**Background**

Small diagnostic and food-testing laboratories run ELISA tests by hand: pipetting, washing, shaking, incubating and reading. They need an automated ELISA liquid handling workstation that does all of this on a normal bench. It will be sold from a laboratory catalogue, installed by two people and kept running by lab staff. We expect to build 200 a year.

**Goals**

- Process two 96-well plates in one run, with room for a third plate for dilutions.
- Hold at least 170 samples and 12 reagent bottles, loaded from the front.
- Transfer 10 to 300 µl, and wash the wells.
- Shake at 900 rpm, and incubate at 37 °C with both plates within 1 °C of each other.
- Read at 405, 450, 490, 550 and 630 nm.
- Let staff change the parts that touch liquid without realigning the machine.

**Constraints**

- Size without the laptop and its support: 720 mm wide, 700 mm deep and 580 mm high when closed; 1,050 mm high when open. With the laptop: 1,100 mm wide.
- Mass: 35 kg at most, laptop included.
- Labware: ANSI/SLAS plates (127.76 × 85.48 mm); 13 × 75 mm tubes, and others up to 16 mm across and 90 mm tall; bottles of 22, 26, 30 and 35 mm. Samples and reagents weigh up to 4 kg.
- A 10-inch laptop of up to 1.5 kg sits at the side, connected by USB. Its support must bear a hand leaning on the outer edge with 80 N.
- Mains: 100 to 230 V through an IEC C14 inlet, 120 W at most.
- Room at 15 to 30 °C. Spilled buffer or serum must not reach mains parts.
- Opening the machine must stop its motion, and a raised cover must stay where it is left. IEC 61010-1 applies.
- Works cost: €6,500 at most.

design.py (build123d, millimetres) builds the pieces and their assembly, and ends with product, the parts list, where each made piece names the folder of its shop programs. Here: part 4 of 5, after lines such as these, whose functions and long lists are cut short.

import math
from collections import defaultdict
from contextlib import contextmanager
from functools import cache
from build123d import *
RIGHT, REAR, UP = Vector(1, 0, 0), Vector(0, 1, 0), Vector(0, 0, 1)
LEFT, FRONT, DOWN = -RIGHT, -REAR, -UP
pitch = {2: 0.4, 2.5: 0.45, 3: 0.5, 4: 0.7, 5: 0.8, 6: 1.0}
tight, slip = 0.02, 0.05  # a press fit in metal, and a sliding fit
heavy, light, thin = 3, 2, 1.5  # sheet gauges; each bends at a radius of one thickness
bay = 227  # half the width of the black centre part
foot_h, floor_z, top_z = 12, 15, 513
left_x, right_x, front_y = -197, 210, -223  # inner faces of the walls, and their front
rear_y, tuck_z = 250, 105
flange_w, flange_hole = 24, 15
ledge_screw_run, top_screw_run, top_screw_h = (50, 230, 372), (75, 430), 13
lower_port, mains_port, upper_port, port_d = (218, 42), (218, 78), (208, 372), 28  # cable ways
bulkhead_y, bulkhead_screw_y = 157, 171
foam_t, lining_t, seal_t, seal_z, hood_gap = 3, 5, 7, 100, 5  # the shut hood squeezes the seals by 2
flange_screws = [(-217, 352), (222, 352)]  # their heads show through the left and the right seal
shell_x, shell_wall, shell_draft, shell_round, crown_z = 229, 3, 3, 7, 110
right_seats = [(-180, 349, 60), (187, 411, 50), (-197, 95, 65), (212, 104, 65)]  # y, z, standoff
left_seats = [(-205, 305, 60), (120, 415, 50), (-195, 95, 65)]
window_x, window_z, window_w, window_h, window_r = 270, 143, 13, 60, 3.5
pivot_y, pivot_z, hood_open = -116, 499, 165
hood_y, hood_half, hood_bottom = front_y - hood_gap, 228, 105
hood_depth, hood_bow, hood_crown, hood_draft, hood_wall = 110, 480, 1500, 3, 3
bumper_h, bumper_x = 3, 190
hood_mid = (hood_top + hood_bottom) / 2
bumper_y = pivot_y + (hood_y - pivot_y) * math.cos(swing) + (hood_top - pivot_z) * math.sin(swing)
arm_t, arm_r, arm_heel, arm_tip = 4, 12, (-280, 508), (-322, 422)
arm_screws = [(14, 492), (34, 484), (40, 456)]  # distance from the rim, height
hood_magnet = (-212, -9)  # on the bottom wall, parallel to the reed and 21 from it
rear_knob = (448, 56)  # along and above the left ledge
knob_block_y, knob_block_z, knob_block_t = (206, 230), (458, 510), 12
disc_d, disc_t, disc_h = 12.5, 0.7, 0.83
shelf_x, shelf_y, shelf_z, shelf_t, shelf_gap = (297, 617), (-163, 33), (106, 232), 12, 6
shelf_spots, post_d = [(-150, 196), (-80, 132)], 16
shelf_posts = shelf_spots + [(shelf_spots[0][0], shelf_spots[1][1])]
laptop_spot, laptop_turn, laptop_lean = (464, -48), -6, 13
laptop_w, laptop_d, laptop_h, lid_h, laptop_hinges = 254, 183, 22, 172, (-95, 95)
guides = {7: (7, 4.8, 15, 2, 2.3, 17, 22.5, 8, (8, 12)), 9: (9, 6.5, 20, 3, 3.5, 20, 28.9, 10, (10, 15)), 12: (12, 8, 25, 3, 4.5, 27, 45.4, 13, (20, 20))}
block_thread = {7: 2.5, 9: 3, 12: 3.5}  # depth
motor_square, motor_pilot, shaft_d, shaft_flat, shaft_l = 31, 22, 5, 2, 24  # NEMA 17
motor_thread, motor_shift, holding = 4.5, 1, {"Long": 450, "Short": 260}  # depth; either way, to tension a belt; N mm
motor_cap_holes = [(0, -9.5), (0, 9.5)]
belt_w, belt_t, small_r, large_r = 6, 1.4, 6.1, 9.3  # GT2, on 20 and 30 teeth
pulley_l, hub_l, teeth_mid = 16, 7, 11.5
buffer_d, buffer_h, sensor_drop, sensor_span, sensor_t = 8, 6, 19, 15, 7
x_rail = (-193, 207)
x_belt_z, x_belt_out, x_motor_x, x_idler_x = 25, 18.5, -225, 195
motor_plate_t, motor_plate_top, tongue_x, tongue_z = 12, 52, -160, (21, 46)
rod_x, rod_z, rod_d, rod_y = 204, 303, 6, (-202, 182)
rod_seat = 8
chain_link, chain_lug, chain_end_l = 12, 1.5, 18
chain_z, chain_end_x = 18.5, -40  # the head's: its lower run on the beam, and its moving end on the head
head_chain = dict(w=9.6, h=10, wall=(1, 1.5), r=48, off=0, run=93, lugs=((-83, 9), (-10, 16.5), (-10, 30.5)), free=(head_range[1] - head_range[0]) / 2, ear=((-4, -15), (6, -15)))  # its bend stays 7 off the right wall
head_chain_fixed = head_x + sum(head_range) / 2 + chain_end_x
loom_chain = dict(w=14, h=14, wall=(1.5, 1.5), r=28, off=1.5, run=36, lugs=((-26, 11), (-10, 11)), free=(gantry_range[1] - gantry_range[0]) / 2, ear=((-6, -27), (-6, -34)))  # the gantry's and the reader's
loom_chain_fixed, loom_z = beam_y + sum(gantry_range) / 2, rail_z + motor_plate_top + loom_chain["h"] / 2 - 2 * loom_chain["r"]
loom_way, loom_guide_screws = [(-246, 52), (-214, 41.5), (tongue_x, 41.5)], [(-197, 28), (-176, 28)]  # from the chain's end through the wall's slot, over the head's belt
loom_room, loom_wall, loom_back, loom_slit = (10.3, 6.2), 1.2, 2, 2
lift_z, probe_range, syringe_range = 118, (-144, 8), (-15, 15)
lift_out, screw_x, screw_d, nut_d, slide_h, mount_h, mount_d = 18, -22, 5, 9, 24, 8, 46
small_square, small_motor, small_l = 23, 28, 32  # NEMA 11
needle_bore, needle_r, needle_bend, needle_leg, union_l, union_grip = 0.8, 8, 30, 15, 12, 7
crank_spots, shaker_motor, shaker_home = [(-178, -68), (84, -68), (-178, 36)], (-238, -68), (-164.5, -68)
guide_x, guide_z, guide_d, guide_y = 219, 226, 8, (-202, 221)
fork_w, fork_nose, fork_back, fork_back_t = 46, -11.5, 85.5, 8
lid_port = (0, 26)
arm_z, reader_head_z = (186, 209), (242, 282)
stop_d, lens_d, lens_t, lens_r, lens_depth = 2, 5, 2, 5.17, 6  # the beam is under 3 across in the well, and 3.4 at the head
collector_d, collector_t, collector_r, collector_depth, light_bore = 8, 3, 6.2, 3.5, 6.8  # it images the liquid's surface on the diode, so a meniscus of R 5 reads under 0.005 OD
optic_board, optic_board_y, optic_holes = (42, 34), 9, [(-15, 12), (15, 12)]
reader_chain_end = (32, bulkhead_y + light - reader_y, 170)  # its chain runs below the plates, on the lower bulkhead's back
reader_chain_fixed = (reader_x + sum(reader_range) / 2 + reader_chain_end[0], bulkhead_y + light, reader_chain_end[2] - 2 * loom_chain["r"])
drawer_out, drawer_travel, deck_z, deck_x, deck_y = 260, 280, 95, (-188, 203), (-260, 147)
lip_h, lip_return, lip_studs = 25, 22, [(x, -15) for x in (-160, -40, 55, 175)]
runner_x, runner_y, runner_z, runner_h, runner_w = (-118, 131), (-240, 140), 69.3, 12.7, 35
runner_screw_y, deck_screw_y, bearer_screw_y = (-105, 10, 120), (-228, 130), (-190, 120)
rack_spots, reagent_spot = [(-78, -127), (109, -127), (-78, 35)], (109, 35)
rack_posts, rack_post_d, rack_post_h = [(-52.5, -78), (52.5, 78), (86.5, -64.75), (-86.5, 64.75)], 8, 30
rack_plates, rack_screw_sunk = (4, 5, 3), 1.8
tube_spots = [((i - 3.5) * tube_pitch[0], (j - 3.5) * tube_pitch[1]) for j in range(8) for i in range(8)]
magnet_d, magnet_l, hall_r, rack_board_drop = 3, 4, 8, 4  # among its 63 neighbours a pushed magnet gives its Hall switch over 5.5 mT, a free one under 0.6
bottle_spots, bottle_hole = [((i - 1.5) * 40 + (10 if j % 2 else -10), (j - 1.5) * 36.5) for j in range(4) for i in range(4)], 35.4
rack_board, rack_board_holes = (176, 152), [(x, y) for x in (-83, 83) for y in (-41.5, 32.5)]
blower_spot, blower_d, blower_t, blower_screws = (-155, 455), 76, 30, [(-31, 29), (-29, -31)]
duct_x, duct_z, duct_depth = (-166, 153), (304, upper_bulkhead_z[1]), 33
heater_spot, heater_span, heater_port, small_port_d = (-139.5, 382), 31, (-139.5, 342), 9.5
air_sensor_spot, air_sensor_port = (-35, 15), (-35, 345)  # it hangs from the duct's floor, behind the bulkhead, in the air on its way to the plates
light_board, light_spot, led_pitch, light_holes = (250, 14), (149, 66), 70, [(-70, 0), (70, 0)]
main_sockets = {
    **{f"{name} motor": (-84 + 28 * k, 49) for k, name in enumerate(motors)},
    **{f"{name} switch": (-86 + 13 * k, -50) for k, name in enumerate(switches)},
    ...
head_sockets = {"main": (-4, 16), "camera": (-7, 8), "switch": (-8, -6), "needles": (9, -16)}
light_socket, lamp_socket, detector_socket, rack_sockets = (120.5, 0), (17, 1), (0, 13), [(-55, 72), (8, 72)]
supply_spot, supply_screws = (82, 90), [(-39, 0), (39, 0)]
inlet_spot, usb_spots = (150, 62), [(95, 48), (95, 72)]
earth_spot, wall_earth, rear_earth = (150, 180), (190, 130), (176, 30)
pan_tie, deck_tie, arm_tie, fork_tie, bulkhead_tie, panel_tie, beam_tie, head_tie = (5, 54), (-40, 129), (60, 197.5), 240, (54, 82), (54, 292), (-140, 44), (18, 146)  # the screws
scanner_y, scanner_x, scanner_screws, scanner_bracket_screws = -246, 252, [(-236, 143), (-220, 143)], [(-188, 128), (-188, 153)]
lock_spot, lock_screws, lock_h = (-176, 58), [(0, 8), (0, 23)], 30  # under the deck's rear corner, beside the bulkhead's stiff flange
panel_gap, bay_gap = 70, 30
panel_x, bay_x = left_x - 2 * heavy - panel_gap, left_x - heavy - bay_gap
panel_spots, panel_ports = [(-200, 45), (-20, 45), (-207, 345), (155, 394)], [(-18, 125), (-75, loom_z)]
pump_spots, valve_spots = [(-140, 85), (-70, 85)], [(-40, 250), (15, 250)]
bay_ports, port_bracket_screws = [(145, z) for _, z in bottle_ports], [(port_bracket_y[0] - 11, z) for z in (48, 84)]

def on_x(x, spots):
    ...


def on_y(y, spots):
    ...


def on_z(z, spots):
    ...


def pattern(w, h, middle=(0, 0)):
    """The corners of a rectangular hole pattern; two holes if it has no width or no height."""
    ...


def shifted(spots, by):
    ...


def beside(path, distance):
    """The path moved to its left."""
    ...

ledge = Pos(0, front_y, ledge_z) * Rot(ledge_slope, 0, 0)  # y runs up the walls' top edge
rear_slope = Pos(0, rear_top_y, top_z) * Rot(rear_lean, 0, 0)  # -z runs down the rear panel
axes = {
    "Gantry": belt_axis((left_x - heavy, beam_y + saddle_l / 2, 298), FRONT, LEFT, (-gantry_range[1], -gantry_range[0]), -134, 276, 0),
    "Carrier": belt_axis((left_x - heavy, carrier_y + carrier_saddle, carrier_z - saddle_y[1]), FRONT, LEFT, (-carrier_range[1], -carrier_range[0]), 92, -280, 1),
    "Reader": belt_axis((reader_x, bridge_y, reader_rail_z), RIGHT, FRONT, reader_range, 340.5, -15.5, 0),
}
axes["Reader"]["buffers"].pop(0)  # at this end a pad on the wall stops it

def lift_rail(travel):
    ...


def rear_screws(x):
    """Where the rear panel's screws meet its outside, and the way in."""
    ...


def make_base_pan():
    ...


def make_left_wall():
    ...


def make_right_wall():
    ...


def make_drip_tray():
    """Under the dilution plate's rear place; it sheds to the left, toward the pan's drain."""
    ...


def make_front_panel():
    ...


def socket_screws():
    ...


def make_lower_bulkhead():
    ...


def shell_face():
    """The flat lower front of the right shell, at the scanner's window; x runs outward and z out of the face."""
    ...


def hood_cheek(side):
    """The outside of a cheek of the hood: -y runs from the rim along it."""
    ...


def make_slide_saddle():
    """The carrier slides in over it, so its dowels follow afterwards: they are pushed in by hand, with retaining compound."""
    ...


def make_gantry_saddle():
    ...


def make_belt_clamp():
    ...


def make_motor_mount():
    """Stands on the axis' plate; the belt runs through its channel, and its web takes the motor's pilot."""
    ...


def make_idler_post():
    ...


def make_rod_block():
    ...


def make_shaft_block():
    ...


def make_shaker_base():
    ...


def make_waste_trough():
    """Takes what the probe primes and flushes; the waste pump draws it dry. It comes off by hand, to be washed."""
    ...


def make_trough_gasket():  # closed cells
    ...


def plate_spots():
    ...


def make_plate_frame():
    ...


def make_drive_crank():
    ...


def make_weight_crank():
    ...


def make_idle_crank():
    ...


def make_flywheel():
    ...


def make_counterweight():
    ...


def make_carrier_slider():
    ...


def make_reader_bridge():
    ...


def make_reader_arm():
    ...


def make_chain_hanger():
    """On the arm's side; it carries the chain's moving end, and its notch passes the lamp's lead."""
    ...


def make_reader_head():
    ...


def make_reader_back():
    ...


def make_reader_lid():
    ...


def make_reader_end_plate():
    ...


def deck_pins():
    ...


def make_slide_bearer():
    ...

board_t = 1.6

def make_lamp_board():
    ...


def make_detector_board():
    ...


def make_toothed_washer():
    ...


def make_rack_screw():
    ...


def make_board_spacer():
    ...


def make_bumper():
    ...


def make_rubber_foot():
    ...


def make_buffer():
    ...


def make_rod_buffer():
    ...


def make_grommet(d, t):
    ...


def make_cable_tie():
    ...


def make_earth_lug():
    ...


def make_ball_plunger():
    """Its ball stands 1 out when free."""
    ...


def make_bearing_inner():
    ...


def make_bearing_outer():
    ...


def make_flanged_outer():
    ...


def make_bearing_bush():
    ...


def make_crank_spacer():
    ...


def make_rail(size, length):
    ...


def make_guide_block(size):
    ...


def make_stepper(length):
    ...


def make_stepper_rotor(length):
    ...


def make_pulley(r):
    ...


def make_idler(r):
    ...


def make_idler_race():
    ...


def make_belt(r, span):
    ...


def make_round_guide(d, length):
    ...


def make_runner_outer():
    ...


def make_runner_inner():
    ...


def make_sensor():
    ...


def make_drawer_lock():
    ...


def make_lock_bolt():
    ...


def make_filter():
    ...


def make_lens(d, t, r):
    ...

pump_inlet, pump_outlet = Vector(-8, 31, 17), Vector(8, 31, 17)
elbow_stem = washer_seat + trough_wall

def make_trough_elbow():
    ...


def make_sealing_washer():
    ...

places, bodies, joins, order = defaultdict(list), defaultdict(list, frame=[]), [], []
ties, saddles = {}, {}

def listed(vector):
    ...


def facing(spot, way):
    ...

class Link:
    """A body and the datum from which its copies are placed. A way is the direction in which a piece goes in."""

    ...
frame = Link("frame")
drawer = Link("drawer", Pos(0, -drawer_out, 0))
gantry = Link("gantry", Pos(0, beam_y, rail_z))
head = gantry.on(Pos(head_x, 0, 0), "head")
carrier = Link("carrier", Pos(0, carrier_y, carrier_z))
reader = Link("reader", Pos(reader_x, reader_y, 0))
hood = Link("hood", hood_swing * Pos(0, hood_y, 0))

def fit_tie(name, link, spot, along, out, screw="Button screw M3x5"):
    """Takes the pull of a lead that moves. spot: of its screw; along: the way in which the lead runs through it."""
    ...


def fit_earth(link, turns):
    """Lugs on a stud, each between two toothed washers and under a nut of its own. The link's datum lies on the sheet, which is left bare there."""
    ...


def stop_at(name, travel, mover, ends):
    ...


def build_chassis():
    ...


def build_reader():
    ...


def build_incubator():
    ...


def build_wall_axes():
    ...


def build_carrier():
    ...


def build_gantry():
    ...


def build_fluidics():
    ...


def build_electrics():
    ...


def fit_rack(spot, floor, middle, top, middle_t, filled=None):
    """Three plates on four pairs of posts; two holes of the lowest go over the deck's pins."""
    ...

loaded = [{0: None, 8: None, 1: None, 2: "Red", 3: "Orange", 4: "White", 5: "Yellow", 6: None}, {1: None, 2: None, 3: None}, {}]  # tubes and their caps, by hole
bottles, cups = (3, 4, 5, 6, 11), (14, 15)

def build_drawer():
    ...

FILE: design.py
def build_deck():
    spots = [(x, y) for x in runner_x for y in deck_screw_y]
    drawer.put("Deck spacer", [Pos(x, y, runner_z + runner_h) for x, y in spots], DOWN, 12)
    with drawer.aside("deck", DOWN, 30):
        deck = drawer.put("Deck", Pos(0, 0, deck_z), DOWN)
        drawer.clinch("Rack pin", on_z(deck_z - heavy, deck_pins()), UP, deck)
        posts = [spot for rack in rack_spots for spot in shifted(rack_board_holes, rack)]
        drawer.clinch(f"Clinch standoff M3x{rack_board_drop}", on_z(deck_z, posts), DOWN, deck)
        drawer.put("Rack board", [Pos(x, y, deck_z - rack_board_drop) * Rot(0, 180, 0) for x, y in rack_spots], UP, 12)
        drawer.screw("Button screw M3x5", on_z(deck_z - rack_board_drop - board_t, posts), UP)
        fit_tie("drawer", drawer, (*deck_tie, deck_z - heavy), FRONT, DOWN)
        studs = shifted(lip_studs, (0, deck_z))
        with drawer.aside("lip", REAR, 30):
            lip = drawer.put("Drawer lip", Pos(0, deck_y[0] - light, deck_z), DOWN)
            drawer.clinch("Clinch stud M3x10", on_y(deck_y[0] - light, studs), REAR, lip)
        drawer.put("Nut M3", [facing(spot, REAR) for spot in on_y(deck_y[0] + heavy, studs)], FRONT, 8)
    drawer.screw("Flat screw M3x16", on_z(deck_z, spots), DOWN)
    for k, (spot, tubes) in enumerate(zip(rack_spots, loaded)):
        with drawer.aside(f"rack {k + 1}", DOWN, 10):
            rack, floor, _ = fit_rack(spot, "Rack floor", "Rack middle", "Rack top", rack_plates[1], tubes)
        seat = rack_plates[0] + math.sqrt(6.5**2 - 3.5**2)
        for hole, colour in tubes.items():
            tube = rack.put("Sample tube", Pos(*tube_spots[hole], seat), DOWN, 75, (floor, "rests"))
            if colour:
                rack.put(f"{colour} cap", Pos(*tube_spots[hole], seat + 68.5), DOWN, 8, (tube, "press"))
    with drawer.aside("reagent rack", DOWN, 110):
        rack, floor, lid = fit_rack(reagent_spot, "Reagent floor", "Reagent plate", "Reagent plate", rack_plates[2])
        top = rack_plates[0] + 2 * (rack_post_h + rack_plates[2])
        rack.put("Bottle adapter", [Pos(*bottle_spots[k], top) for k in bottles + cups], DOWN, 12, (lid, "rests"))
        for piece, k in (("Narrow adapter", 8), ("Wide adapter", 9)):
            rack.put(piece, Pos(*bottle_spots[k], top), DOWN, 50, (lid, "rests"))
        rack.put("Reagent bottle", [Pos(*bottle_spots[k], rack_plates[0]) for k in bottles], DOWN, 72, (floor, "rests"))
        rack.put("Rinse cup", [Pos(*bottle_spots[k], rack_plates[0]) for k in cups], DOWN, 72, (floor, "rests"))


def fit_top_nuts(slope, side, sheet):
    slope.clinch("Clinch nut M3", [Vector(side.X * (bay - light - thin), run, top_screw_h) for run in top_screw_run], side, sheet)


def build_covers():
    slope = frame.on(ledge)
    with slope.aside("light ledge", DOWN, 30):
        sheet = slope.put("Light ledge", way=DOWN)
        spots = shifted(light_holes, light_spot)
        slope.clinch("Clinch standoff M3x6", on_x(light - bay, spots), RIGHT, sheet)
        slope.clinch("Clinch nut M4", on_x(light + thin - bay, [rear_knob]), LEFT, sheet)
        fit_top_nuts(slope, LEFT, sheet)
        slope.put("Light board", Location(Plane((light + 6 - bay, *light_spot), x_dir=REAR, z_dir=RIGHT)), LEFT, 10)
        slope.screw("Button screw M3x6", on_x(light + 6 + board_t - bay, spots), LEFT)
    with slope.aside("right ledge", DOWN, 30):
        fit_top_nuts(slope, RIGHT, slope.put("Right ledge", way=DOWN))
    for x, way in ((left_x - heavy - thin, RIGHT), (right_x + heavy + thin, LEFT)):
        slope.screw("Button screw M3x5", [Vector(x, run, -10) for run in ledge_screw_run], way)


def build_top():
    with frame.aside("top housing", DOWN, 130):
        top = frame.put("Top housing", way=DOWN)
        for side in (LEFT, RIGHT):
            frame.clinch("Clinch stud M6x20", [Vector(side.X * (bay - light), pivot_y, pivot_z)], side, top)
            frame.put("Cheek foam", Location(Plane.YZ.offset(side.X * (bay - light - foam_t / 2) - foam_t / 2)), side, 10, (top, "glue"))
        frame.put("Top foam", Pos(0, 0, top_z - light - lining_t), UP, 10, (top, "glue"))
        frame.put("Bumper", [facing((side * bumper_x, bumper_y, top_z), DOWN) for side in (-1, 1)], DOWN, 10, (top, "glue"))
    slope = frame.on(ledge)
    for side in (LEFT, RIGHT):
        slope.screw("Flat screw M3x6", [Vector(side.X * bay, run, top_screw_h) for run in top_screw_run], -side)
    frame.put("Knob block", Location(Plane.YZ.offset(-bay - knob_block_t)), RIGHT, 10)
    slope.put("Long thumb screw", facing((-bay - knob_block_t, *rear_knob), LEFT), RIGHT, 24)
    with frame.aside("rear panel", FRONT, 60):
        panel = frame.put("Rear panel", way=DOWN)
        frame.clinch("Clinch nut M3", on_y(rear_y - light, socket_screws()), REAR, panel)
        frame.clinch("Clinch stud M4x16", on_y(rear_y, [rear_earth]), FRONT, panel)
        fit_earth(frame.on(Location(Plane.XZ.offset(light - rear_y)) * Pos(rear_earth)), (0, 90))
        frame.on(rear_slope).put("Rear foam", Location(Plane.XZ.offset(light)), REAR, 10, (panel, "glue"))
        outside = frame.on(Location(Plane((0, rear_y, 0), x_dir=LEFT, z_dir=REAR)))
        for piece, spots in (("Mains inlet", [inlet_spot]), ("Data socket", usb_spots)):
            outside.put(piece, [Pos(-x, z, 0) for x, z in spots], DOWN, 45)
        frame.screw("Button screw M3x8", on_y(rear_y + 3, socket_screws()), FRONT)
    for x in (left_x - heavy + flange_hole, right_x + heavy - flange_hole):
        for spots, way in rear_screws(x):
            frame.screw("Button screw M4x8", spots, way)
    for piece, wall in (("Left seal", "Left wall-1"), ("Right seal", "Right wall-1")):
        frame.put(piece, Location(Plane.XZ.offset(-front_y)), REAR, 10, (wall, "glue"))
    frame.screw("Button screw M3x4", on_y(front_y, flange_screws), REAR, seal_t)


def build_hood():
    with hood.aside("hood", REAR, 60):
        skin = hood.put("Hood", Pos(0, 0, hood_mid), DOWN)
        hood.on(Pos(0, 0, hood_bottom) * Rot(-hood_draft, 0, 0)).put("Hood magnet", Pos(*hood_magnet, hood_wall), DOWN, 10, (skin, "glue"))
    for side, piece in ((LEFT, "Left arm"), (RIGHT, "Right arm")):
        stud = frame.on(facing((side.X * bay, pivot_y, pivot_z), side))
        stud.put("Friction washer", way=DOWN, travel=20)
        hood.put(piece, Pos(side.X * hood_half, 0, 0), -side, 20)
        z = hood_half - bay + arm_t
        for washer in ("Nylon washer", "Washer M6"):
            stud.put(washer, Pos(0, 0, z), DOWN, 20)
            z += 1.6
        top = z + 2 * (disc_h + disc_t)  # two nested pairs, face to face, press with 1000 N
        for spring in (Pos(0, 0, z), Pos(0, 0, z + disc_t), Pos(0, 0, top - disc_t) * Rot(180, 0, 0), Pos(0, 0, top) * Rot(180, 0, 0)):
            stud.put("Disc spring", spring, DOWN, 20)
        stud.put("Hood knob", Pos(0, 0, top), DOWN, 20)
    for side in (LEFT, RIGHT):
        cheek, spots = hood.on(hood_cheek(side)), [Vector(-side.X * hood_wall, -run, z) for run, z in arm_screws]
        cheek.put("Washer M4", [facing(spot, -side) for spot in spots], side, 5)
        cheek.screw("Button screw M4x8", [spot - side * 0.8 for spot in spots], side)
    frame.joint("hood", "hinge", "hood", (0, pivot_y, pivot_z), RIGHT, range=[0, hood_open], after={"drawer": drawer_out}, holds_by=["Friction washer-2", "Right arm-1"])
    stop_at("hood", (0, hood_open), skin, ("Bumper-2", "Left seal-1"))


def build_shells():
    for seats, x, side in ((left_seats, panel_x, LEFT), (right_seats, right_x + heavy, RIGHT)):
        for y, z, length in seats:
            frame.put(f"Standoff M4x{length}", facing((x, y, z), side), -side, 12)
    with frame.aside("left shell", RIGHT, 130):
        shell = frame.put("Left shell", Pos(-shell_x, 0, 0), DOWN)
        frame.put("Shell seal", Location(Plane.YZ.offset(-shell_x)), LEFT, 10, (shell, "glue"))
    frame.put("Thumb screw", [facing((panel_x - length - shell_wall, y, z), LEFT) for y, z, length in left_seats], RIGHT, 25)
    with frame.aside("right shell", LEFT, 75):
        shell = frame.put("Right shell", Pos(shell_x, 0, 0), DOWN)
        frame.put("Shell seal", Location(Plane.YZ.offset(shell_x - foam_t)), RIGHT, 10, (shell, "glue"))
        face = frame.on(Pos(shell_x, 0, 0) * Location(shell_face()))
        bezel = face.put("Scanner bezel", way=DOWN, travel=10, join=(shell, "glue"))
        face.put("Scanner window", Pos(0, 0, -light), UP, 10, (bezel, "glue"))
    frame.screw("Button screw M4x10", [Vector(right_x + heavy + length + shell_wall, y, z) for y, z, length in right_seats], LEFT)
    frame.put("Shelf spacer", Location(Plane.YZ.offset(shelf_x[0] - shelf_gap)), LEFT)
    frame.screw("Flat screw M6x16", on_x(shelf_x[0], shelf_posts[2:]), LEFT)
    shelf = frame.put("Laptop shelf", Pos(shelf_x[0], 0, 0), LEFT)
    frame.put("Shelf knob", [facing(spot, RIGHT) for spot in on_x(shelf_x[0] + shelf_t, shelf_spots)], LEFT, 32)
    laptop = frame.on(Pos(*laptop_spot, shelf_z[1]) * Rot(0, 0, laptop_turn))
    laptop.put("Laptop base", way=DOWN, join=(shelf, "rests"))
    lid = laptop.on(Pos(0, laptop_d / 2 - 8, laptop_h) * Rot(-laptop_lean, 0, 0))
    lid.put("Laptop lid")
    lid.put("Laptop screen")


def build():
    build_chassis()
    build_drawer()
    build_wall_axes()
    build_reader()
    tray = build_carrier()
    build_gantry()
    build_incubator()
    build_covers()
    build_electrics()
    build_fluidics()
    build_deck()
    tray.put("Microplate", plate_spots(), DOWN, 10, ("Plate frame-1", "rests"))
    build_top()
    build_hood()
    build_shells()


def made(folder, material, finish, **words):
    return {"folder": folder, "material": material, "finish": finish, **words}


def bought(name, finish=None, material=None, grams=None, threads=None, **words):
    given = {"bought": name, "finish": finish, "material": material, "grams": grams, "threads": threads, **words}
    return {word: value for word, value in given.items() if value is not None}


def threads(spots, way, d, depth, male=False, lead=None):
    return [{"male": male, "d": d, "pitch": lead or pitch[d], "from": listed(spot), "to": listed(Vector(spot) + way * depth)} for spot in spots]


def guide_unit(title, size, length):
    name, (_, _, _, thread, _, _, _, top, screws) = f"linear guide MGN{size}, rail {length} with one block", guides[size]
    return {f"{title} rail": bought(name, "steel", "stainless steel 420", round(length * {7: 0.22, 9: 0.38, 12: 0.65}[size])),
            f"{title} block": bought(name, "steel", "stainless steel 420", {7: 10, 9: 16, 12: 54}[size], threads(on_z(top, pattern(*screws)), DOWN, thread, block_thread[size]))}


def stepper_unit(kind, length, name, grams):
    return {f"{kind} stepper": bought(name, "black paint", None, grams, threads(on_z(0, pattern(motor_square, motor_square)), DOWN, 3, motor_thread) + threads(on_z(-length, motor_cap_holes), UP, 3, motor_thread)),
            f"{kind} stepper rotor": bought(name, "steel", "stainless steel 303")}


def screw_unit(title, name):
    return {f"{title} motor": bought(name, "black paint", None, 105, threads(on_z(0, pattern(small_square, small_square)), DOWN, 2.5, 4)),
            f"{title} screw": bought(name, "stainless steel", "stainless steel 303"), f"{title} nut": bought(name, "black plastic", None, 1.2)}


def idler_unit(size, name, grams):
    return {f"{size} idler": bought(name, "aluminium", None, grams), f"{size} idler race": bought(name, "steel", None, 2)}


sheet, plate, acetal, black, yellow = "aluminium 5052-H32", "aluminium 6061-T6", "acetal (POM)", "#17171a paint", "#f2cf0c paint"
anodised, gloss, dark, white = "#1c1c1f anodised", "#101012 plastic", "#1a1a1a plastic", "#f1f0ea plastic"
MADE = {
    (sheet, black): ["Base pan", "Left wall", "Right wall", "Shaft cover", "Front panel", "Rear panel", "Light ledge", "Right ledge", "Top housing", "Upper bulkhead", "Lower bulkhead", "Air duct",
                     "Left arm", "Right arm", "Slide bearer", "Fluidics panel", "Bottle bay panel", "Scanner bracket", "Reader lid", "Drip tray", "Chain bracket", "Loom shelf", "Port bracket", "Chain hanger"],
    (sheet, "aluminium"): ["Belt clamp"],
    (sheet, "#8d939c paint"): ["Deck", "Reader end plate"],
    (sheet, yellow): ["Drawer lip"],
    (plate, anodised): ["Cross beam", "Head carriage", "Head plate", "Lift mount", "Rod block", "Shaft block", "Shaker base", "Plate frame", "Reader bridge", "Reader arm",
                        "Reader head", "Reader back", "Shelf spacer"],
    (plate, "aluminium"): ["Slide saddle", "Gantry saddle", "Motor plate", "Motor mount", "Idler post", "Idler spacer", "Lift slide", "Shelf post", "Shelf backer", "Deck spacer"],
    ("stainless steel 303", "stainless steel"): ["Drive crank", "Weight crank", "Idle crank", "Flywheel", "Counterweight"],
    ("stainless steel 316", "stainless steel"): ["Needle"],
    ("cork", "#26262a rubber"): ["Friction washer"],  # rubber-bound
    (acetal, dark): ["Beam slider", "Carrier slider", "Lift foot", "Probe holder", "Camera block"],
    (acetal, white): ["Rack post"],
    (acetal, "#55585e plastic"): ["Bottle adapter", "Narrow adapter", "Wide adapter"],
    ("ABS", yellow): ["Left shell", "Scanner bezel"],
    ("ABS V0", yellow): ["Right shell"],  # it covers the mains supply
    ("ABS", gloss): ["Hood"],
    ("acrylic", "clear"): ["Rack floor", "Rack top", "Reagent floor", "Reagent plate", "Waste trough"],
    ("acrylic", gloss): ["Rack middle", "Laptop shelf", "Knob block"],
    ("acrylic", "#c01818 plastic"): ["Scanner window"],
    ("foam", "#26262a rubber"): ["Bulkhead foam", "Wall foam", "Top foam", "Rear foam", "Cheek foam", "Left seal", "Right seal", "Shell seal", "Trough gasket"],
    ("FR4", dark): ["Light board"],
    ("FR4", "green plastic"): ["Main board", "Head board", "Lamp board", "Detector board", "Rack board"],
    ("PA12", dark): ["Loom guide"],
}
long_motor, short_motor = 40, 34
laptop_name, runner_name, syringe_name = "netbook 10.1 inch with its own battery", "ball slide 35 x 380 for flat mounting, 280 travel, with hold-in detent", "glass microsyringe 500 ul, 30 stroke, PTFE plunger seal"
lock_name = "solenoid bolt actuator 24 V 2.5 W, 100% duty, 1.5 N, bolt 6, stroke 6, out while powered, with return spring"
belts = {**{title: 2 * axis["span"] + 40 for title, axis in axes.items()}, "Head": 2 * (x_idler_x - x_motor_x) + 60, "Shaker": 2 * (crank_spots[0][0] - shaker_motor[0]) + 40}
BOUGHT = {
    **{f"{title} belt": bought(f"toothed belt GT2 x 6, endless, {length:g} long, glass cord", "#b9b49a rubber" if title == "Head" else "black rubber", "rubber CR") for title, length in belts.items()},
    **{name: piece for title, axis in axes.items() for name, piece in guide_unit(title, 12, axis["length"]).items()},
    **guide_unit("Head", 9, x_rail[1] - x_rail[0]), **guide_unit("Probe", 7, lift_rail(probe_range)), **guide_unit("Syringe", 7, lift_rail(syringe_range)),
    **stepper_unit("Long", long_motor, "stepper motor NEMA 17 x 40, 1.8 deg, 0.45 N m, 1 A, 24 V drive", 270),
    **stepper_unit("Short", short_motor, "stepper motor NEMA 17 x 34, 1.8 deg, 0.26 N m, 0.7 A, 24 V drive", 210),
    **screw_unit("Probe", "lead screw stepper motor NEMA 11, 0.06 N m, 0.5 A, screw 5 x 10 lead with nut"),
    **screw_unit("Syringe", "lead screw stepper motor NEMA 11, 0.06 N m, 0.5 A, screw 5 x 2 lead with nut"),
    **idler_unit("Small", "belt idler 12.2 with ball bearings, bore 5", 4), **idler_unit("Large", "belt idler 18.6 with ball bearings, bore 5", 8),
    "Small pulley": bought("timing pulley GT2, 20 teeth, bore 5", "aluminium", plate, None, threads([(6.5, 0, hub_l / 2)], LEFT, 3, 4)),
    "Large pulley": bought("timing pulley GT2, 30 teeth, bore 5", "aluminium", plate, None, threads([(8, 0, hub_l / 2)], LEFT, 3, 5.5)),
    "Bearing inner": bought("BEARING 695"), "Bearing outer": bought("BEARING 695"),
    **{f"Flanged {ring}": bought("flanged ball bearing F695-2Z, 5 x 13 x 4", "steel", "bearing steel 100Cr6") for ring in ("inner", "outer")},
    "Bearing bush": bought("rubber bush 16.2 x 12.8 x 4, 70 Shore A", "black rubber", "rubber NBR"),
    "Crank spacer": bought("shim ring 5 x 7 x 0.5", "stainless steel", "stainless steel 304"),
    "Gantry rod": bought("ground shaft 6 f7", "stainless steel", "stainless steel 420"), "Carrier shaft": bought("ground shaft 8 f7", "stainless steel", "stainless steel 420"),
    "Stay rod": bought("ground shaft 5 m6", "stainless steel", "stainless steel 304"),
    "Cable chain": bought("cable chain, 7 x 7.6 inside, radius 48, 420 long, with fixing lugs", dark, "PA6", 30),
    "Cable chain end": bought("end bracket with tie tab for the 7 x 7.6 chain", dark, "PA6"),
    "Loom chain": bought("cable chain, 11 x 11 inside, radius 28, 280 long, with fixing lugs", dark, "PA6"),
    "Loom chain end": bought("end bracket with tie tab for the 11 x 11 chain", dark, "PA6"),
    "Runner outer": bought(runner_name, "zinc steel", "steel DC01", 190),
    "Runner inner": bought(runner_name, "zinc steel", "steel DC01", 150, threads([(0, y, runner_h) for y in deck_screw_y], DOWN, 3, 3.5)),
    **{f"Standoff M4x{length}": bought(f"hexagon standoff M4 x {length}, tapped at both ends", "aluminium", plate, None, threads([(0, 0, 0)], UP, 4, 12) + threads([(0, 0, length)], DOWN, 4, 12))
       for length in (bay_gap, 50, 60, 65, panel_gap)},
    "Nylon washer": bought("NYLON M6", dark), "Bumper": bought("FOOT 10x3"),
    "Disc spring": bought("disc spring DIN 2093 A 12.5, 1.0 high free, pressed to 0.83 at 500 N", "steel", "spring steel", flexible=True),
    "Toothed washer": bought("toothed lock washer DIN 6798 A 4.3", "stainless steel", "stainless spring steel 301"),
    "Rack pin": bought("self-clinching pilot pin 4 x 9, flush head", "stainless steel", "stainless steel 304"),
    **{f"{use} screw": bought("knurled thumb screw M3 x 10", finish, "PA6", None, threads([(0, 0, 0)], DOWN, 3, 10, True)) for use, finish in (("Rack", white), ("Trough", dark))},
    "Hood magnet": bought("MAGNET 12x3"), "Feeler magnet": bought("MAGNET 3x4"),
    "Feeler spring": bought("straight close-wound spring 3.8 x 0.3 x 37, initial tension 0.3 N", "stainless steel", "stainless steel 304", flexible=True),
    "Pushed feeler spring": bought("straight close-wound spring 3.8 x 0.3 x 37, initial tension 0.3 N, as a tube bends it", "stainless steel", "stainless steel 304", flexible=True),
    "Clinch stud M3x10": bought("STUD M3x10", yellow),
    "Earth lug": bought("ring lug M4, crimped", "tinned steel", "copper"),
    "Board spacer": bought("spacer 6 x 3.2 x 5", white, "PA6"),
    "Rubber foot": bought("rubber foot 25 x 12 with M4 insert", "black rubber", "rubber NR", None, threads([(0, 0, 0)], DOWN, 4, 9)),
    "Buffer": bought("rubber buffer 8 x 3 x 6 on a steel bush", "black rubber", "rubber NBR"),
    "Rod buffer": bought("rubber tube 8 x 5.8, cut to length", "black rubber", "rubber NBR"),
    "Cable tie": bought("cable tie on a screw mount 14 x 10, drawn up to 10", dark, "PA6"),
    "Small grommet": bought("rubber grommet for a 9.5 hole in 1.5 sheet", "black rubber", "rubber EPDM"),
    "Panel grommet": bought("rubber grommet for a 9.5 hole in 2 sheet", "black rubber", "rubber EPDM"),
    "Grommet": bought("rubber grommet for a 28 hole in 3 sheet", "black rubber", "rubber EPDM"),
    "Hood knob": bought("star knob 26 with locking M6 insert", gloss, "PA6", 9, threads([(0, 0, 0)], UP, 6, 12)),
    "Thumb screw": bought("knurled thumb screw M4 x 10", dark, None, 4, threads([(0, 0, 0)], DOWN, 4, 10, True)),
    "Long thumb screw": bought("knurled thumb screw M4 x 20", dark, None, 5, threads([(0, 0, 0)], DOWN, 4, 20, True)),
    "Shelf knob": bought("star knob screw M6 x 30", dark, None, 10, threads([(0, 0, 0)], DOWN, 6, 30, True)),
    "Ball plunger": bought("spring ball plunger M4 x 6, stroke 1, 4 to 9 N", "stainless steel", "stainless steel 303", None, threads([(0, 0, 0)], DOWN, 4, 6, True)),
    "Home sensor": bought("reflective optical switch 5 V", dark, None, 2), "Hood switch": bought("reed switch 24 V 0.5 A", dark, None, 2),
    "Drawer lock": bought(lock_name, "zinc steel", None, 50, threads(on_y(0, lock_screws), FRONT, 3, 6)), "Lock bolt": bought(lock_name, "stainless steel", "stainless steel 430"),
    "Air sensor": bought("NTC thermistor 10k, air probe with an open bead on a plastic M4 stem", dark, "PA6", 2, threads([(0, 0, 0)], DOWN, 4, 6, True)),
    "Blower": bought("centrifugal blower fan 75 x 30, 24 V 3 W", "#3a3a3c plastic", "PBT-GF30", 85),
    "Heater": bought("finned PTC air heater 24 V 80 W with thermostat and thermal fuse", "aluminium", None, 90, threads(on_y(0, pattern(heater_span, 0)), FRONT, 3, 6)),
    "Power supply": bought("enclosed power supply 100-265 V to 24 V 150 W, with terminal cover", "aluminium", None, 480, threads(on_z(0, supply_screws), UP, 3, 5)),
    "Mains inlet": bought("IEC C14 inlet 250 V with filter, fuse T 3.15 A, two-pole switch and insulating boot", dark, None, 70),
    "Data socket": bought("panel socket USB type B with lead", dark, None, 12),
    "Scanner": bought("fixed barcode scanner 5 V, serial", dark, None, 60, threads(on_x(0, shifted(scanner_screws, (-scanner_y, -window_z))), RIGHT, 3, 6)),
    "Camera": bought("barrel camera 24, 5 V USB", "aluminium", None, 32),
    "Filter": bought("band-pass filter 6 x 2, set of 405, 450, 490, 550 and 630 nm", "clear", "glass"),
    "Lens": bought("plano-convex lens 5, focal length 10", "clear", "glass"),
    "Collecting lens": bought("plano-convex lens 8, focal length 12", "clear", "glass"),
    "Probe sleeve": bought("two-bore PEEK tube 5 x 1.35, one end tapered", "#cfcdb4 plastic", None, 2.5),
    "Needle union": bought("crimp union from a 1.3 needle to 2.4 tube, with ferrule and solder tag", "stainless steel", "stainless steel 316"),
    "Syringe barrel": bought(syringe_name, "clear", "glass", 12, threads([(0, 0, 56)], UP, 6.35, 6, True, 0.907)), "Syringe plunger": bought(syringe_name, "stainless steel", None, 6),
    "Syringe valve": bought("solenoid valve 24 V 2.5 W on a PTFE tee, ports 1/4-28 with fittings: it shuts the inlet, syringe and outlet stay joined", white, None, 70, threads([(0, -lift_out, 14)], DOWN, 6.35, 7, False, 0.907)),
    "Pump": bought("diaphragm pump 24 V 5 W, 300 ml/min, on rubber mounts", "#44464a plastic", None, 130),
    "Wash pump": bought("solenoid metering pump 24 V 5 W, 25 ul a stroke, 10 strokes a second, 1 bar at most, ports 1/4-28 with fittings", white, None, 120),
    "Valve": bought("three-way solenoid valve 24 V 2.5 W, PTFE, ports 1/4-28 with fittings to suit each tube", white, None, 55),
    "Trough elbow": bought("swivel elbow M5 with a barb for 2 bore tube", white, "PP", None, threads([(0, 0, 0)], DOWN, 5, elbow_stem, True)),
    "Sealing washer": bought("flat sealing washer 8 x 5 x 1", "black rubber", "rubber EPDM"),
    "Bottle port": bought("bulkhead elbow M6 with barbs for 3 bore tube", white, "PP", None, threads([(0, 0, 0)], UP, 6, 8, True)),
    "Laptop base": bought(laptop_name, gloss, None, 850), "Laptop lid": bought(laptop_name, gloss, None, 230), "Laptop screen": bought(laptop_name, "#c9d8e0 plastic", None, 120),
    "Microplate": bought("microplate, 96 wells, ANSI/SLAS", "#f4f4f2 plastic", "PS", 45),
    "Sample tube": bought("sample tube 13 x 75", "clear", "PS", prop=True),
    **{f"{colour} cap": bought("tube cap 13", f"{shade} plastic", "LDPE", prop=True) for colour, shade in (("Red", "#c8321e"), ("Orange", "#f08a1c"), ("White", "#f1f0ea"), ("Yellow", "#f0dc1e"))},
    "Reagent bottle": bought("reagent bottle 30 ml with cap", white, "HDPE", prop=True),
    "Rinse cup": bought("probe rinse cup 26 x 100", "clear", "PP", prop=True),
}


# ---- Wiring and tubing. A station is a body, a point and a direction

def through(link, *pairs):
    return [[link.body, link.point(spot), link.way(Vector(way).normalized())] for spot, way in zip(pairs[::2], pairs[1::2])]


def plug(piece, copy, spot, way):
    """The station at which a lead enters a copy."""
    name = f"{piece}-{copy}"
    return through(Link(next(body for body in bodies if name in bodies[body]), places[piece][copy - 1]), spot, way)


def motor_plug(piece, copy):
    side, length = {"Long stepper": (42, long_motor), "Short stepper": (42, short_motor)}.get(piece, (small_motor, small_l))
    return plug(piece, copy, (0, side / 2 + 5, 4.5 - length), FRONT)


def switch_plug(name, end=-1):
    fitted = ["drawer", "carrier", "gantry", "reader", "shaker", "head", "probe", "syringe"]
    return plug(*(("Home sensor", fitted.index(name) + 1) if name in fitted else ("Hood switch", 1)), (11 * end, 0, sensor_t / 2), LEFT * end)


def backward(stations):
    return [[body, spot, [-value for value in way]] for body, spot, way in stations[::-1]]


def socket_of(name, aside=0):
    return plug("Main board", 1, (main_sockets[name][0] + aside, main_sockets[name][1], board_t), UP)


def tied(name, k=None, step=4.2):
    """The station in a cable tie, for the k-th of the leads in it."""
    stations = through(ties[name], (0, 0, 0), RIGHT)
    return stations if k is None else lane(stations, k, step)


def in_chain(chain, fixed, end, along, across=0, outward=0):
    """Along a chain's fixed run, round its bend and into its moving end. fixed and end: links whose datums lie on the chain's two last joints."""
    reach = (Vector(end.point((0, 0, 0))) - Vector(fixed.point((0, 0, 0)))).dot(along)
    bend = (chain["free"] + reach) / 2
    aside = along.cross(UP) * (chain["off"] + chain["w"] / 2 + across)
    lying = [part for run in (-chain["run"], 0, bend) for part in (along * run + aside + DOWN * outward, along)]
    return through(fixed, *lying) + through(end, aside + UP * outward, -along)


def in_head_chain(*place):
    return in_chain(head_chain, gantry.on(Pos(head_chain_fixed, 0, chain_z)), head.on(Pos(chain_end_x, 0, chain_z + 2 * head_chain["r"])), RIGHT, *place)


def in_loom_chain(*place):
    face = panel_x + heavy
    return in_chain(loom_chain, frame.on(Pos(face, loom_chain_fixed, loom_z)), gantry.on(Pos(face, 0, motor_plate_top + loom_chain["h"] / 2)), REAR, *place)


def in_reader_chain(*place):
    return in_chain(loom_chain, frame.on(Pos(reader_chain_fixed)), reader.on(Pos(reader_chain_end)), LEFT, *place)


def lane(stations, k, step=4.2):
    """The k-th place in a loom that follows the stations."""
    side, last, laid = UP.rotate(Axis.Y, 137.5 * k), REAR, []
    for body, spot, way in stations:
        way = Vector(way)
        if last.cross(way).length > 0.01:
            side = side.rotate(Axis((0, 0, 0), last.cross(way)), last.get_angle(way))
        laid.append([body, listed(Vector(spot) + side * step * 0.55 * math.sqrt(k + 0.5)), listed(way)])
        last = way
    return laid

# Supply rails: 100 to 265 V from the fused, switched inlet to the power supply; 24 V 6.25 A from it to the main board; 5 V 1 A from that board's converter.
# A 0.5 A resettable fuse on the main board feeds each load but the heater, whose plug and leads bear the supply's whole current; the drivers limit their own.
# Earth: inlet to a lug of its own on the rear panel's stud; from a second lug there to the studs of the base pan and the right wall, and on to the power supply.
# Motors: gantry and carrier 1 A, head, shaker and reader 0.7 A, probe and syringe 0.5 A; each has a 2 A driver and a four-core lead from its "motor" socket.
# Home switches: 5 V, a three-core lead from each "switch" socket; the probe's goes to the head board, which also senses the liquid level, at 12 kHz and with no direct current.
# Interlock: an open hood ("hood" socket), an open drawer or a broken lead of either takes the enable from six drivers, and blocks the probe's step pulses; its current stays on.
# The drawer's lock is powered from the start of a run until the probe is up again.
# Heater 3.3 A, blower, light strip, drawer lock, pumps and valves: a low-side switch each, and two single leads from the socket of that name. Air sensor: "air".
# Liquids: valve 1 picks a buffer; the wash pump meters it, stroke by stroke, through the syringe's tee and the front needle. With that tee's inlet shut the syringe meters.
# The waste pump draws on the rear needle, or on the trough, as valve 2 picks, and delivers to the waste port.
# Lamp, detector and rack boards and the scanner: 5 V and signals from their sockets. "data" and the camera go to the two USB sockets at the rear.
def cables():
    runs = []

    def run(d, finish, *parts):
        runs.append({"d": d, "finish": finish, "through": [station for part in parts for station in part]})

    def pair(d, name, *parts):
        """Two single leads, from the two pins of a socket."""
        *stations, end = [station for part in parts for station in part]
        for k, colour in enumerate((red, black)):
            run(d, colour, socket_of(name, (k - 0.5) * (3.96 if name == "heater" else 2.5)), lane(stations, k, d + 0.4), lane([end], k, 2.5))

    def terminal(k):
        return plug("Power supply", 1, (76, 9.5 * (k - 3), 16), LEFT)

    upper = through(frame, (254, 172, upper_port[1]), REAR, (224, *upper_port), LEFT, (200, *upper_port), LEFT)
    across = upper + through(frame, (-186, *upper_port), LEFT, (-208, *upper_port), LEFT)
    outer = across + through(frame, (-262, *upper_port), LEFT, (-294, 174, 366), FRONT, (-294, 85, 320), DOWN)
    inner = outer + through(frame, (-294, 70, 215), (0, -0.4, -1), (-308, 8, 150), (0, -1, -1), (-280, *panel_ports[0]), RIGHT, (-264, *panel_ports[0]), RIGHT)
    lower = through(frame, (258, 186, 225), DOWN, (258, 190, 80), DOWN, (224, *lower_port), LEFT, (200, *lower_port), LEFT)
    under = through(frame, (180, 190, 40), (-1, -1, 0), (40, 170, 36), (-1, -0.4, 0), (5, 130, 40), FRONT)
    grey, black, red, clear_tube = "#55585e rubber", "black rubber", "#c8281e rubber", "#e4e4dc plastic"

    # Mains, earth and 24 V
    mains_way = through(frame, (198, *mains_port), RIGHT, (222, *mains_port), RIGHT)
    for k, colour in enumerate(("#6b4226 rubber", "#1f4fa8 rubber")):
        run(2.5, colour, plug("Mains inlet", 1, (6 - 12 * k, 14, -40), DOWN), through(frame, (168, 196 + 3 * k, 76), RIGHT), lane(mains_way, 2 * k + 1), through(frame, (234, 180, 62 + 9 * k), FRONT), terminal(k))
    earth, (pan_lug, wall_lug, first_lug, second_lug) = "#7fae2a rubber", [plug("Earth lug", k + 1, (0, 16, 2), FRONT) for k in range(4)]
    run(2.5, earth, plug("Mains inlet", 1, (0, -8, -40), DOWN), through(frame, (164, 198, 56), RIGHT, (176, 228, 64), REAR), first_lug)
    run(2.5, earth, backward(second_lug), through(frame, (148, 220, 20), FRONT), pan_lug)
    run(2.5, earth, backward(second_lug), through(frame, (142, 215, 32), FRONT, (176, 194, 50), (1, 0.3, 0.7)), lane(mains_way, 5), through(frame, (228, 196, 94), UP), wall_lug)
    run(2.5, earth, backward(wall_lug), through(frame, (229, 176, 84), FRONT), terminal(2))
    for k, colour in ((4, black), (6, red)):
        run(3, colour, backward(terminal(k)), through(frame, (246, 196 - 4 * k, 140), UP, (250, 99 + 4 * k, 240), UP), backward(socket_of("supply", 1.98 * (5 - k))))

    # Gantry, head and probe. Four leads and two tubes run in the gantry's chain, two leads and the tubes on in the head's
    loom_port = through(frame, (panel_x, panel_ports[1][0] - 1, loom_z), (1, 0.7, 0))
    to_gantry = outer[:-1] + through(frame, (-294, -40, 376), FRONT, (-294, -82, 348), DOWN)

    def onto_gantry(k):
        return lane(loom_port, k, 3.6) + in_loom_chain(3.6 * (k % 3 - 1), 2.2 if k < 3 else -2.2)

    def onto_beam(k):
        aside, above = ((-3.1, -1.2), (3.1, -1.2), (-1.4, 1.7), (1.4, 1.7), (0, -1.7))[k]
        mouth, knee, end = on_y(aside - motor_plate_t - loom_back - loom_room[0] / 2, beside(loom_way, above))
        falling = (knee - mouth).normalized()
        return onto_gantry(k) + through(gantry, mouth, falling, knee - falling * 4, falling, knee + RIGHT * 4, RIGHT, end, RIGHT)

    def onto_head(k):
        across, outward = ((-1.8, -1.5), (1.8, 1.5), (-2, 1.9), (2, -1.9))[k]
        y, z = -head_chain["w"] / 2 - across, chain_z + 2 * head_chain["r"] + outward
        rising = through(head, (chain_end_x + 6, y, z), LEFT, (chain_end_x - 7 + outward, y, z + 20), UP)
        return onto_beam(k) + tied("beam", k, 3.2) + in_head_chain(across, outward)[:-1] + rising

    run(loom_chain["h"], dark, in_loom_chain()[1:])
    run(head_chain["h"], dark, in_head_chain()[1:])
    run(4, grey, socket_of("gantry motor"), lane(across, 0), through(frame, (-258, 218, 330), DOWN), motor_plug("Long stepper", 2))
    run(2.5, black, socket_of("gantry switch"), lane(across, 1), through(frame, (-250, 196, 335), DOWN, (-250, 192, 270), DOWN, (-230, 186, 238), RIGHT, (-207, 192, 256), UP), switch_plug("gantry"))
    run(3.5, grey, socket_of("head motor"), lane(to_gantry, 2), onto_gantry(5), through(gantry, (-250, -20, 60), RIGHT, (-240, 6, 62), REAR, (-232, 26, 63), (1, 0.5, 0)), motor_plug("Short stepper", 3))
    run(2.5, black, socket_of("head switch"), lane(to_gantry, 3), onto_beam(4), through(gantry, (-149, -10, 28), DOWN), switch_plug("head", 1))
    run(3.5, grey, socket_of("head"), lane(to_gantry, 4), onto_head(0), through(head, (-22, -28, 172), (0.5, -1, 0), (-2, -54, 175), RIGHT), plug("Head board", 1, (*head_sockets["main"], board_t), DOWN))
    run(3.5, grey, socket_of("probe motor"), lane(to_gantry, 5), onto_head(1), through(head, (-44, -28, 156), FRONT, (-44, -68, 156), FRONT, (-33, -80, 154), RIGHT), motor_plug("Probe motor", 1))
    run(2.5, black, backward(plug("Head board", 1, (*head_sockets["switch"], board_t), DOWN)),
        through(head, (5, -41, 138), DOWN, (12, -30, 110), (0, 1, -1), (4, -22, 100), LEFT, (-31.5, -30, 82), FRONT, (-24, -35, 82), RIGHT), switch_plug("probe"))

    # Carrier, syringe, pumps and valves
    run(4, grey, socket_of("carrier motor"), lane(inner, 6), through(frame, (-250, -45, 140), (0, -1, 1), (-262, -122, 198), FRONT), motor_plug("Long stepper", 1))
    run(2.5, black, socket_of("carrier switch"), lane(inner, 7), through(frame, (-240, -24, 134), RIGHT, (-209, -24, 150), UP, (-204, -40, 169), FRONT), switch_plug("carrier"))
    pair(1.5, "hood", lane(inner, 8), through(frame, (-240, -60, 112), FRONT, (-216, -200, 78), FRONT), switch_plug("hood"))
    to_carrier = through(frame, (-256, 196, 330), DOWN, (-260, 160, 290), FRONT)

    def onto_carrier(k):
        return lane(to_carrier[1:], k) + tied("to carrier", k, 3.2) + lane(through(carrier, (-258, -108, 62), DOWN), k) + tied("carrier", k, 3.6)

    under_shaker = through(carrier, (-250, -32, 46), (-1, 1, -0.5), (-263, -28, 8), DOWN, (-250, -48, -6), (1, -0.4, 0), (-178, -49, -4.5), RIGHT)
    run(4, grey, socket_of("shaker motor"), lane(across, 9), lane(to_carrier[:1], 0), onto_carrier(0), through(carrier, (-250, -20, 42), LEFT), motor_plug("Short stepper", 2))
    run(2.5, black, socket_of("shaker switch"), lane(across, 10), lane(to_carrier[:1], 2), onto_carrier(2), lane(under_shaker, 0, 3.2), switch_plug("shaker", 1))
    run(4, grey, socket_of("syringe motor"), lane(outer, 11), through(frame, (-326, 20, 210), FRONT, (-326, -110, 170), FRONT), motor_plug("Syringe motor", 1))
    run(2.5, black, socket_of("syringe switch"), lane(outer, 12), through(frame, (-290, 30, 312), FRONT, (-279, -100, 286), FRONT, (-278, -133, 250), DOWN), switch_plug("syringe"))
    pair(1.5, "syringe valve", lane(outer, 13), through(frame, (-300, -60, 375), FRONT), plug("Syringe valve", 1, (9.5, -lift_out, -32), LEFT))
    for k, (y, z) in enumerate(valve_spots):
        pair(1.5, f"valve {k + 1}", lane(outer, 14 + k), through(frame, (-310, y + 26, z + 40), (0, -1, -1)), plug("Valve", k + 1, (0, 9.5, 36), FRONT))
    for k, (name, piece) in enumerate((("wash pump", "Wash pump"), ("waste pump", "Pump"))):
        pair(1.5, name, lane(inner[:-3], 16 + k), through(frame, (-320, -5, 120), (0, -1, -1), (-322, pump_spots[k][0] + 34, 52), FRONT), plug(piece, 1, (-13, -42, 17), RIGHT))

    # Incubator, light and reader
    back = bulkhead_y + light + duct_depth
    pair(1.5, "blower", lane(upper, 18), through(frame, (-100, 206, 385), LEFT, (-128, 206, 412), UP, (-106, 196, 446), (0, -1, 1)), plug("Blower", 1, (blower_d / 2 - 2, -6, 0), LEFT))
    pair(2, "heater", lane(upper, 19), through(frame, (-110, 212, 356), (-1, 0, -0.4), (heater_port[0], back - 1, heater_port[1]), FRONT), plug("Heater", 1, (0, -4, -24), UP))
    pair(1.2, "air", lane(upper, 20), through(frame, (-12, 210, 352), (-1, 0, -0.3), (air_sensor_port[0], back - 1, air_sensor_port[1]), FRONT), plug("Air sensor", 1, (0, 0, 4), DOWN))
    pair(1.5, "light", lane(upper, 21), through(frame, (-120, 212, 390), (-1, 0, 0.4), (-160, 212, 430), (-1, 0, 1), (-210, 180, 478), FRONT, (-210, 70, 478), FRONT), plug("Light board", 1, (*light_socket, board_t), DOWN))

    def onto_reader(k):
        """The reader's two leads come along the floor, and stay below the plates as far as the fork's back."""
        across, (x, y, z) = 2.4 * (2 * k - 1), reader_chain_end
        leaving = through(reader, (x + chain_end_l / 2, y + loom_chain["off"] + loom_chain["w"] / 2 + across, z), RIGHT)
        return lane(lower + under[:1] + through(frame, (84, 168, 46), LEFT), 6 + k, 3) + tied("to reader", k, 3.6) + in_reader_chain(across) + leaving

    run(loom_chain["h"], dark, in_reader_chain()[1:])
    run(4, grey, socket_of("lamp"), onto_reader(0), through(reader, (55, 0, 181), (0, 0.6, 1), (40, optic_board_y, 192), LEFT), plug("Lamp board", 1, (optic_board[0] / 2, lamp_socket[1], board_t), LEFT))
    run(4, grey, socket_of("detector"), onto_reader(1), through(reader, (55, 14, 175), (0, 1, 0.4), (36, 46, 195), (-0.5, 1, 0.2)), backward(tied("reader arm")),
        through(reader, (30.5, fork_back + fork_back_t / 2, 219), UP), backward(tied("reader back")), through(reader, (29, 86, 275), (-0.2, -0.5, 1), (12, 62, 291), (-1, -1, 0)), tied("detector"),
        through(reader, (*lid_port, reader_head_z[1] + 1), DOWN, (*lid_port, reader_head_z[1] - 4), DOWN), plug("Detector board", 1, (*detector_socket, board_t + 1), FRONT))
    run(4, grey, socket_of("reader motor"), lane(lower, 0), through(frame, (165, 188, 42), LEFT, (70, 186, 50), LEFT, (44, 186, 92), UP, (85, 186, 130), RIGHT), motor_plug("Short stepper", 1))
    run(2.5, black, socket_of("reader switch"), lane(lower, 1), through(frame, (160, 204, 28), LEFT, (60, 210, 30), LEFT, (-90, 236, 100), (-1, 0, 0.8)), switch_plug("reader", 1))

    # Drawer, scanner and data
    run(2.5, black, socket_of("drawer switch"), lane(lower + under[:1], 2), through(frame, (132, 151, 48), (-1, -0.2, 0.5), (116, 150, 76), UP), switch_plug("drawer", 1))
    pair(1.5, "drawer lock", lane(lower + under[:2], 8), through(frame, (-20, 150, 36), LEFT, (lock_spot[0] + 20, 150, 36), LEFT), plug("Drawer lock", 1, (0, -7, 0), UP))

    def rack(copy, k):
        return plug("Rack board", copy, (*rack_sockets[k], board_t), DOWN)

    run(4, grey, socket_of("racks"), lane(lower + under, 3), tied("to drawer"), through(frame, (0, -30, 30), FRONT), tied("drawer"), rack(3, 1))
    run(4, grey, backward(rack(3, 0)), through(drawer, (-60, 20, 75), FRONT), rack(1, 1))
    run(4, grey, backward(rack(1, 0)), through(drawer, (35, -60, 72), RIGHT), rack(2, 1))
    run(3.5, black, socket_of("scanner"), through(frame, (256, -40, 250), (0, -1, -0.5), (262, -178, 160), (0, -1, -0.6)), plug("Scanner", 1, (14, 42, 0), FRONT))
    run(3.5, black, socket_of("data"), lane(lower, 4), through(frame, (120, 190, 30), LEFT), plug("Data socket", 1, (0, 0, -24), UP))
    run(3.5, black, backward(plug("Data socket", 2, (0, 0, -24), UP)), through(frame, (130, 184, 84), RIGHT), backward(lane(lower, 5)), backward(socket_of("camera")))
    run(3.5, black, backward(plug("Camera", 1, (0, 0, 54), DOWN)), through(head, (-2, -80, 160), REAR), plug("Head board", 1, (*head_sockets["camera"], board_t), DOWN))
    for k in (0, 1):
        run(4, black, backward(plug("Laptop base", 1, (-laptop_w / 2, -20 + 60 * k, 14), RIGHT)),
            through(frame, (304 - 4 * k, 30 + 22 * k, 246), (0, 1, -0.5), (299, 70 + 40 * k, 130), (0, 0.3, -1), (300, 215 + 20 * k, 6 + 30 * k), REAR, (200, 305, 20 + 30 * k), LEFT),
            plug("Data socket", k + 1, (0, 0, -8), DOWN))

    # Tubes
    def from_bottle(k):
        way = through(frame, (bay_x - 8, *bay_ports[k]), RIGHT, (bay_x + 3, *bay_ports[k]), RIGHT, (-213, 122, bay_ports[k][1] + 4), FRONT)
        out = through(frame, (-220, 30, 105), FRONT, (-264, *panel_ports[0]), LEFT, (-280, *panel_ports[0]), LEFT)
        return plug("Bottle port", k + 1, (14, 0, -6), RIGHT) + way + lane(out, 1 + 2 * k)

    def valve_inlet(copy, side):
        return plug("Valve", copy, (5 * side, -18, 9), REAR)

    def valve_outlet(copy):
        return plug("Valve", copy, (0, 18, 9), REAR)

    for k, side in enumerate((-1, 1)):
        run(4, clear_tube, from_bottle(k + 1), through(frame, (-292, valve_spots[0][0] - 5 * side, 180), UP), valve_inlet(1, side))
    run(4, clear_tube, valve_outlet(1), through(frame, (-284, -56, 292), FRONT, (-286, -80, 230), DOWN, (-288, -100, 148), (0, -1, -1)), plug("Wash pump", 1, pump_inlet, FRONT))
    run(4, clear_tube, plug("Wash pump", 1, pump_outlet, REAR), through(frame, (-288, -175, 170), UP, (-288, -172, 300), UP), plug("Syringe valve", 1, (-18, -lift_out, 0), RIGHT))
    run(3.2, clear_tube, plug("Trough elbow", 1, (11, 0, 4), RIGHT), through(carrier, (-158, -50, -7), LEFT), backward(lane(under_shaker, 1, 3.2)), backward(onto_carrier(1)),
        through(frame, (-272, 192, 284), LEFT, (-284, 160, 264), (0, -1, -0.6), (-284, 32, 198), FRONT), valve_inlet(2, 1))
    run(4, clear_tube, valve_outlet(2), through(frame, (-300, -56, 298), FRONT, (-302, -80, 230), DOWN), plug("Pump", 1, pump_inlet, FRONT))
    run(4, clear_tube, plug("Pump", 1, pump_outlet, REAR), through(frame, (-302, -56, 146), REAR), backward(from_bottle(0)))

    probe = head.on(body="probe")

    def hanging(x, r):
        """The probe's service loop lies flat beside it, one lead inside the other."""
        return through(head, (x, r - 48, 96), DOWN, (x, r - 48, 45), DOWN, (x, -48, 45 - r), FRONT, (x, -48 - r, 45), UP)

    starts = (plug("Syringe valve", 1, (18, -lift_out, 0), RIGHT), backward(valve_inlet(2, -1)) + through(frame, (-290, 42, 208), REAR, (-304, 55, 320), UP, (-304, -40, 362), FRONT, (-298, -78, 342), DOWN))
    for k, start in enumerate(starts):
        r, (x, z) = 12 - 2.6 * k, head_sockets["needles"]
        run(2.4, clear_tube, start, onto_head(2 + k), lane(through(head, (-12, -14, 168), RIGHT), k, 2.6), tied("head", k, 2.6), through(head, (18 - 2.6 * k, -29, 116), (0, -1, -0.5)), hanging(14, r),
            through(probe, (15.5, -48 - r, 92), UP, (16, -76 + 6 * k, 144), UP, (15 + 2 * k, -69 + 9 * k, 158), REAR), plug("Needle union", k + 1, (0, 0, union_l), DOWN))
        run(1.2, red, backward(plug("Head board", 1, (x + 2 * k - 1, z, board_t), DOWN)), through(head, (18 + 2 * k, -41, 128), DOWN), hanging(11.5, r), through(probe, (11.5, -48 - r, 108), UP), plug("Needle union", k + 1, (1.5, 0, 1.5), LEFT))
    return runs


if __name__ == "__main__":
    build()
    assembly = Compound(children=[
        places["Base pan"][0] * make_base_pan(),  # Base pan-1
        *[place * make_earth_lug() for place in places["Earth lug"]],  # Earth lug
        *[place * make_toothed_washer() for place in places["Toothed washer"]],  # Toothed washer
        *[place * make_rubber_foot() for place in places["Rubber foot"]],  # Rubber foot
        places["Left wall"][0] * make_left_wall(),  # Left wall-1
        places["Right wall"][0] * make_right_wall(),  # Right wall-1
        places["Hood switch"][0] * make_sensor(),  # Hood switch-1
        *[place * make_grommet(port_d, heavy) for place in places["Grommet"]],  # Grommet
        places["Front panel"][0] * make_front_panel(),  # Front panel-1
        places["Lower bulkhead"][0] * make_lower_bulkhead(),  # Lower bulkhead-1
        places["Drawer lock"][0] * make_drawer_lock(),  # Drawer lock-1
        places["Lock bolt"][0] * make_lock_bolt(),  # Lock bolt-1
        places["Drip tray"][0] * make_drip_tray(),  # Drip tray-1
        *[place * make_sensor() for place in places["Home sensor"]],  # Home sensor
        *[place * make_cable_tie() for place in places["Cable tie"]],  # Cable tie
        *[place * make_slide_bearer() for place in places["Slide bearer"]],  # Slide bearer
        *[place * make_runner_outer() for place in places["Runner outer"]],  # Runner outer
        *[place * make_runner_inner() for place in places["Runner inner"]],  # Runner inner
        places["Carrier rail"][0] * make_rail(12, axes["Carrier"]["length"]),  # Carrier rail-1
        places["Carrier block"][0] * make_guide_block(12),  # Carrier block-1
        *[place * make_buffer() for place in places["Buffer"]],  # Buffer
        *[place * make_slide_saddle() for place in places["Slide saddle"]],  # Slide saddle
        *[place * make_motor_mount() for place in places["Motor mount"]],  # Motor mount
        *[place * make_stepper(long_motor) for place in places["Long stepper"]],  # Long stepper
        *[place * make_stepper_rotor(long_motor) for place in places["Long stepper rotor"]],  # Long stepper rotor
        *[place * make_pulley(small_r) for place in places["Small pulley"]],  # Small pulley
        *[place * make_idler_post() for place in places["Idler post"]],  # Idler post
        *[place * make_idler_race() for place in places["Small idler race"]],  # Small idler race
        *[place * make_idler(small_r) for place in places["Small idler"]],  # Small idler
        places["Carrier belt"][0] * make_belt(small_r, axes["Carrier"]["span"]),  # Carrier belt-1
        *[place * make_belt_clamp() for place in places["Belt clamp"]],  # Belt clamp
        places["Gantry rail"][0] * make_rail(12, axes["Gantry"]["length"]),  # Gantry rail-1
        places["Gantry block"][0] * make_guide_block(12),  # Gantry block-1
        places["Gantry saddle"][0] * make_gantry_saddle(),  # Gantry saddle-1
        places["Gantry belt"][0] * make_belt(small_r, axes["Gantry"]["span"]),  # Gantry belt-1
        places["Gantry rod"][0] * make_round_guide(rod_d - tight, rod_y[1] - rod_y[0] + 2 * rod_seat),  # Gantry rod-1
        places["Rod buffer"][0] * make_rod_buffer(),  # Rod buffer-1
        *[place * make_rod_block() for place in places["Rod block"]],  # Rod block
        *[place * make_bumper() for place in places["Bumper"]],  # Bumper
        places["Reader bridge"][0] * make_reader_bridge(),  # Reader bridge-1
        places["Reader rail"][0] * make_rail(12, axes["Reader"]["length"]),  # Reader rail-1
        places["Reader block"][0] * make_guide_block(12),  # Reader block-1
        *[place * make_stepper(short_motor) for place in places["Short stepper"]],  # Short stepper
        *[place * make_stepper_rotor(short_motor) for place in places["Short stepper rotor"]],  # Short stepper rotor
        places["Reader belt"][0] * make_belt(small_r, axes["Reader"]["span"]),  # Reader belt-1
        places["Reader arm"][0] * make_reader_arm(),  # Reader arm-1
        *[place * make_filter() for place in places["Filter"]],  # Filter
        *[place * make_lens(lens_d, lens_t, lens_r) for place in places["Lens"]],  # Lens
        *[place * make_lens(collector_d, collector_t, collector_r) for place in places["Collecting lens"]],  # Collecting lens
        *[place * make_board_spacer() for place in places["Board spacer"]],  # Board spacer
        places["Lamp board"][0] * make_lamp_board(),  # Lamp board-1
        places["Reader head"][0] * make_reader_head(),  # Reader head-1
        places["Detector board"][0] * make_detector_board(),  # Detector board-1
        places["Reader end plate"][0] * make_reader_end_plate(),  # Reader end plate-1
        places["Reader lid"][0] * make_reader_lid(),  # Reader lid-1
        places["Small grommet"][0] * make_grommet(small_port_d, thin),  # Small grommet-1
        places["Reader back"][0] * make_reader_back(),  # Reader back-1
        places["Chain hanger"][0] * make_chain_hanger(),  # Chain hanger-1
        places["Shaker base"][0] * make_shaker_base(),  # Shaker base-1
        *[place * make_flanged_outer() for place in places["Flanged outer"]],  # Flanged outer
        *[place * make_bearing_inner() for place in places["Flanged inner"]],  # Flanged inner
        *[place * make_bearing_bush() for place in places["Bearing bush"]],  # Bearing bush
        *[place * make_bearing_outer() for place in places["Bearing outer"]],  # Bearing outer
        *[place * make_bearing_inner() for place in places["Bearing inner"]],  # Bearing inner
        places["Drive crank"][0] * make_drive_crank(),  # Drive crank-1
        places["Weight crank"][0] * make_weight_crank(),  # Weight crank-1
        places["Idle crank"][0] * make_idle_crank(),  # Idle crank-1
        *[place * make_crank_spacer() for place in places["Crank spacer"]],  # Crank spacer
        places["Counterweight"][0] * make_counterweight(),  # Counterweight-1
        places["Waste trough"][0] * make_waste_trough(),  # Waste trough-1
        places["Trough elbow"][0] * make_trough_elbow(),  # Trough elbow-1
        places["Trough gasket"][0] * make_trough_gasket(),  # Trough gasket-1
        places["Sealing washer"][0] * make_sealing_washer(),  # Sealing washer-1
        *[place * make_rack_screw() for place in places["Trough screw"]],  # Trough screw
        places["Plate frame"][0] * make_plate_frame(),  # Plate frame-1
        *[place * make_ball_plunger() for place in places["Ball plunger"]],  # Ball plunger
        places["Flywheel"][0] * make_flywheel(),  # Flywheel-1
        places["Carrier slider"][0] * make_carrier_slider(),  # Carrier slider-1
        places["Shaker belt"][0] * make_belt(small_r, crank_spots[0][0] - shaker_motor[0]),  # Shaker belt-1
        places["Carrier shaft"][0] * make_round_guide(guide_d - tight, guide_y[1] - guide_y[0] + 2 * rod_seat),  # Carrier shaft-1
        *[place * make_shaft_block() for place in places["Shaft block"]],  # Shaft block
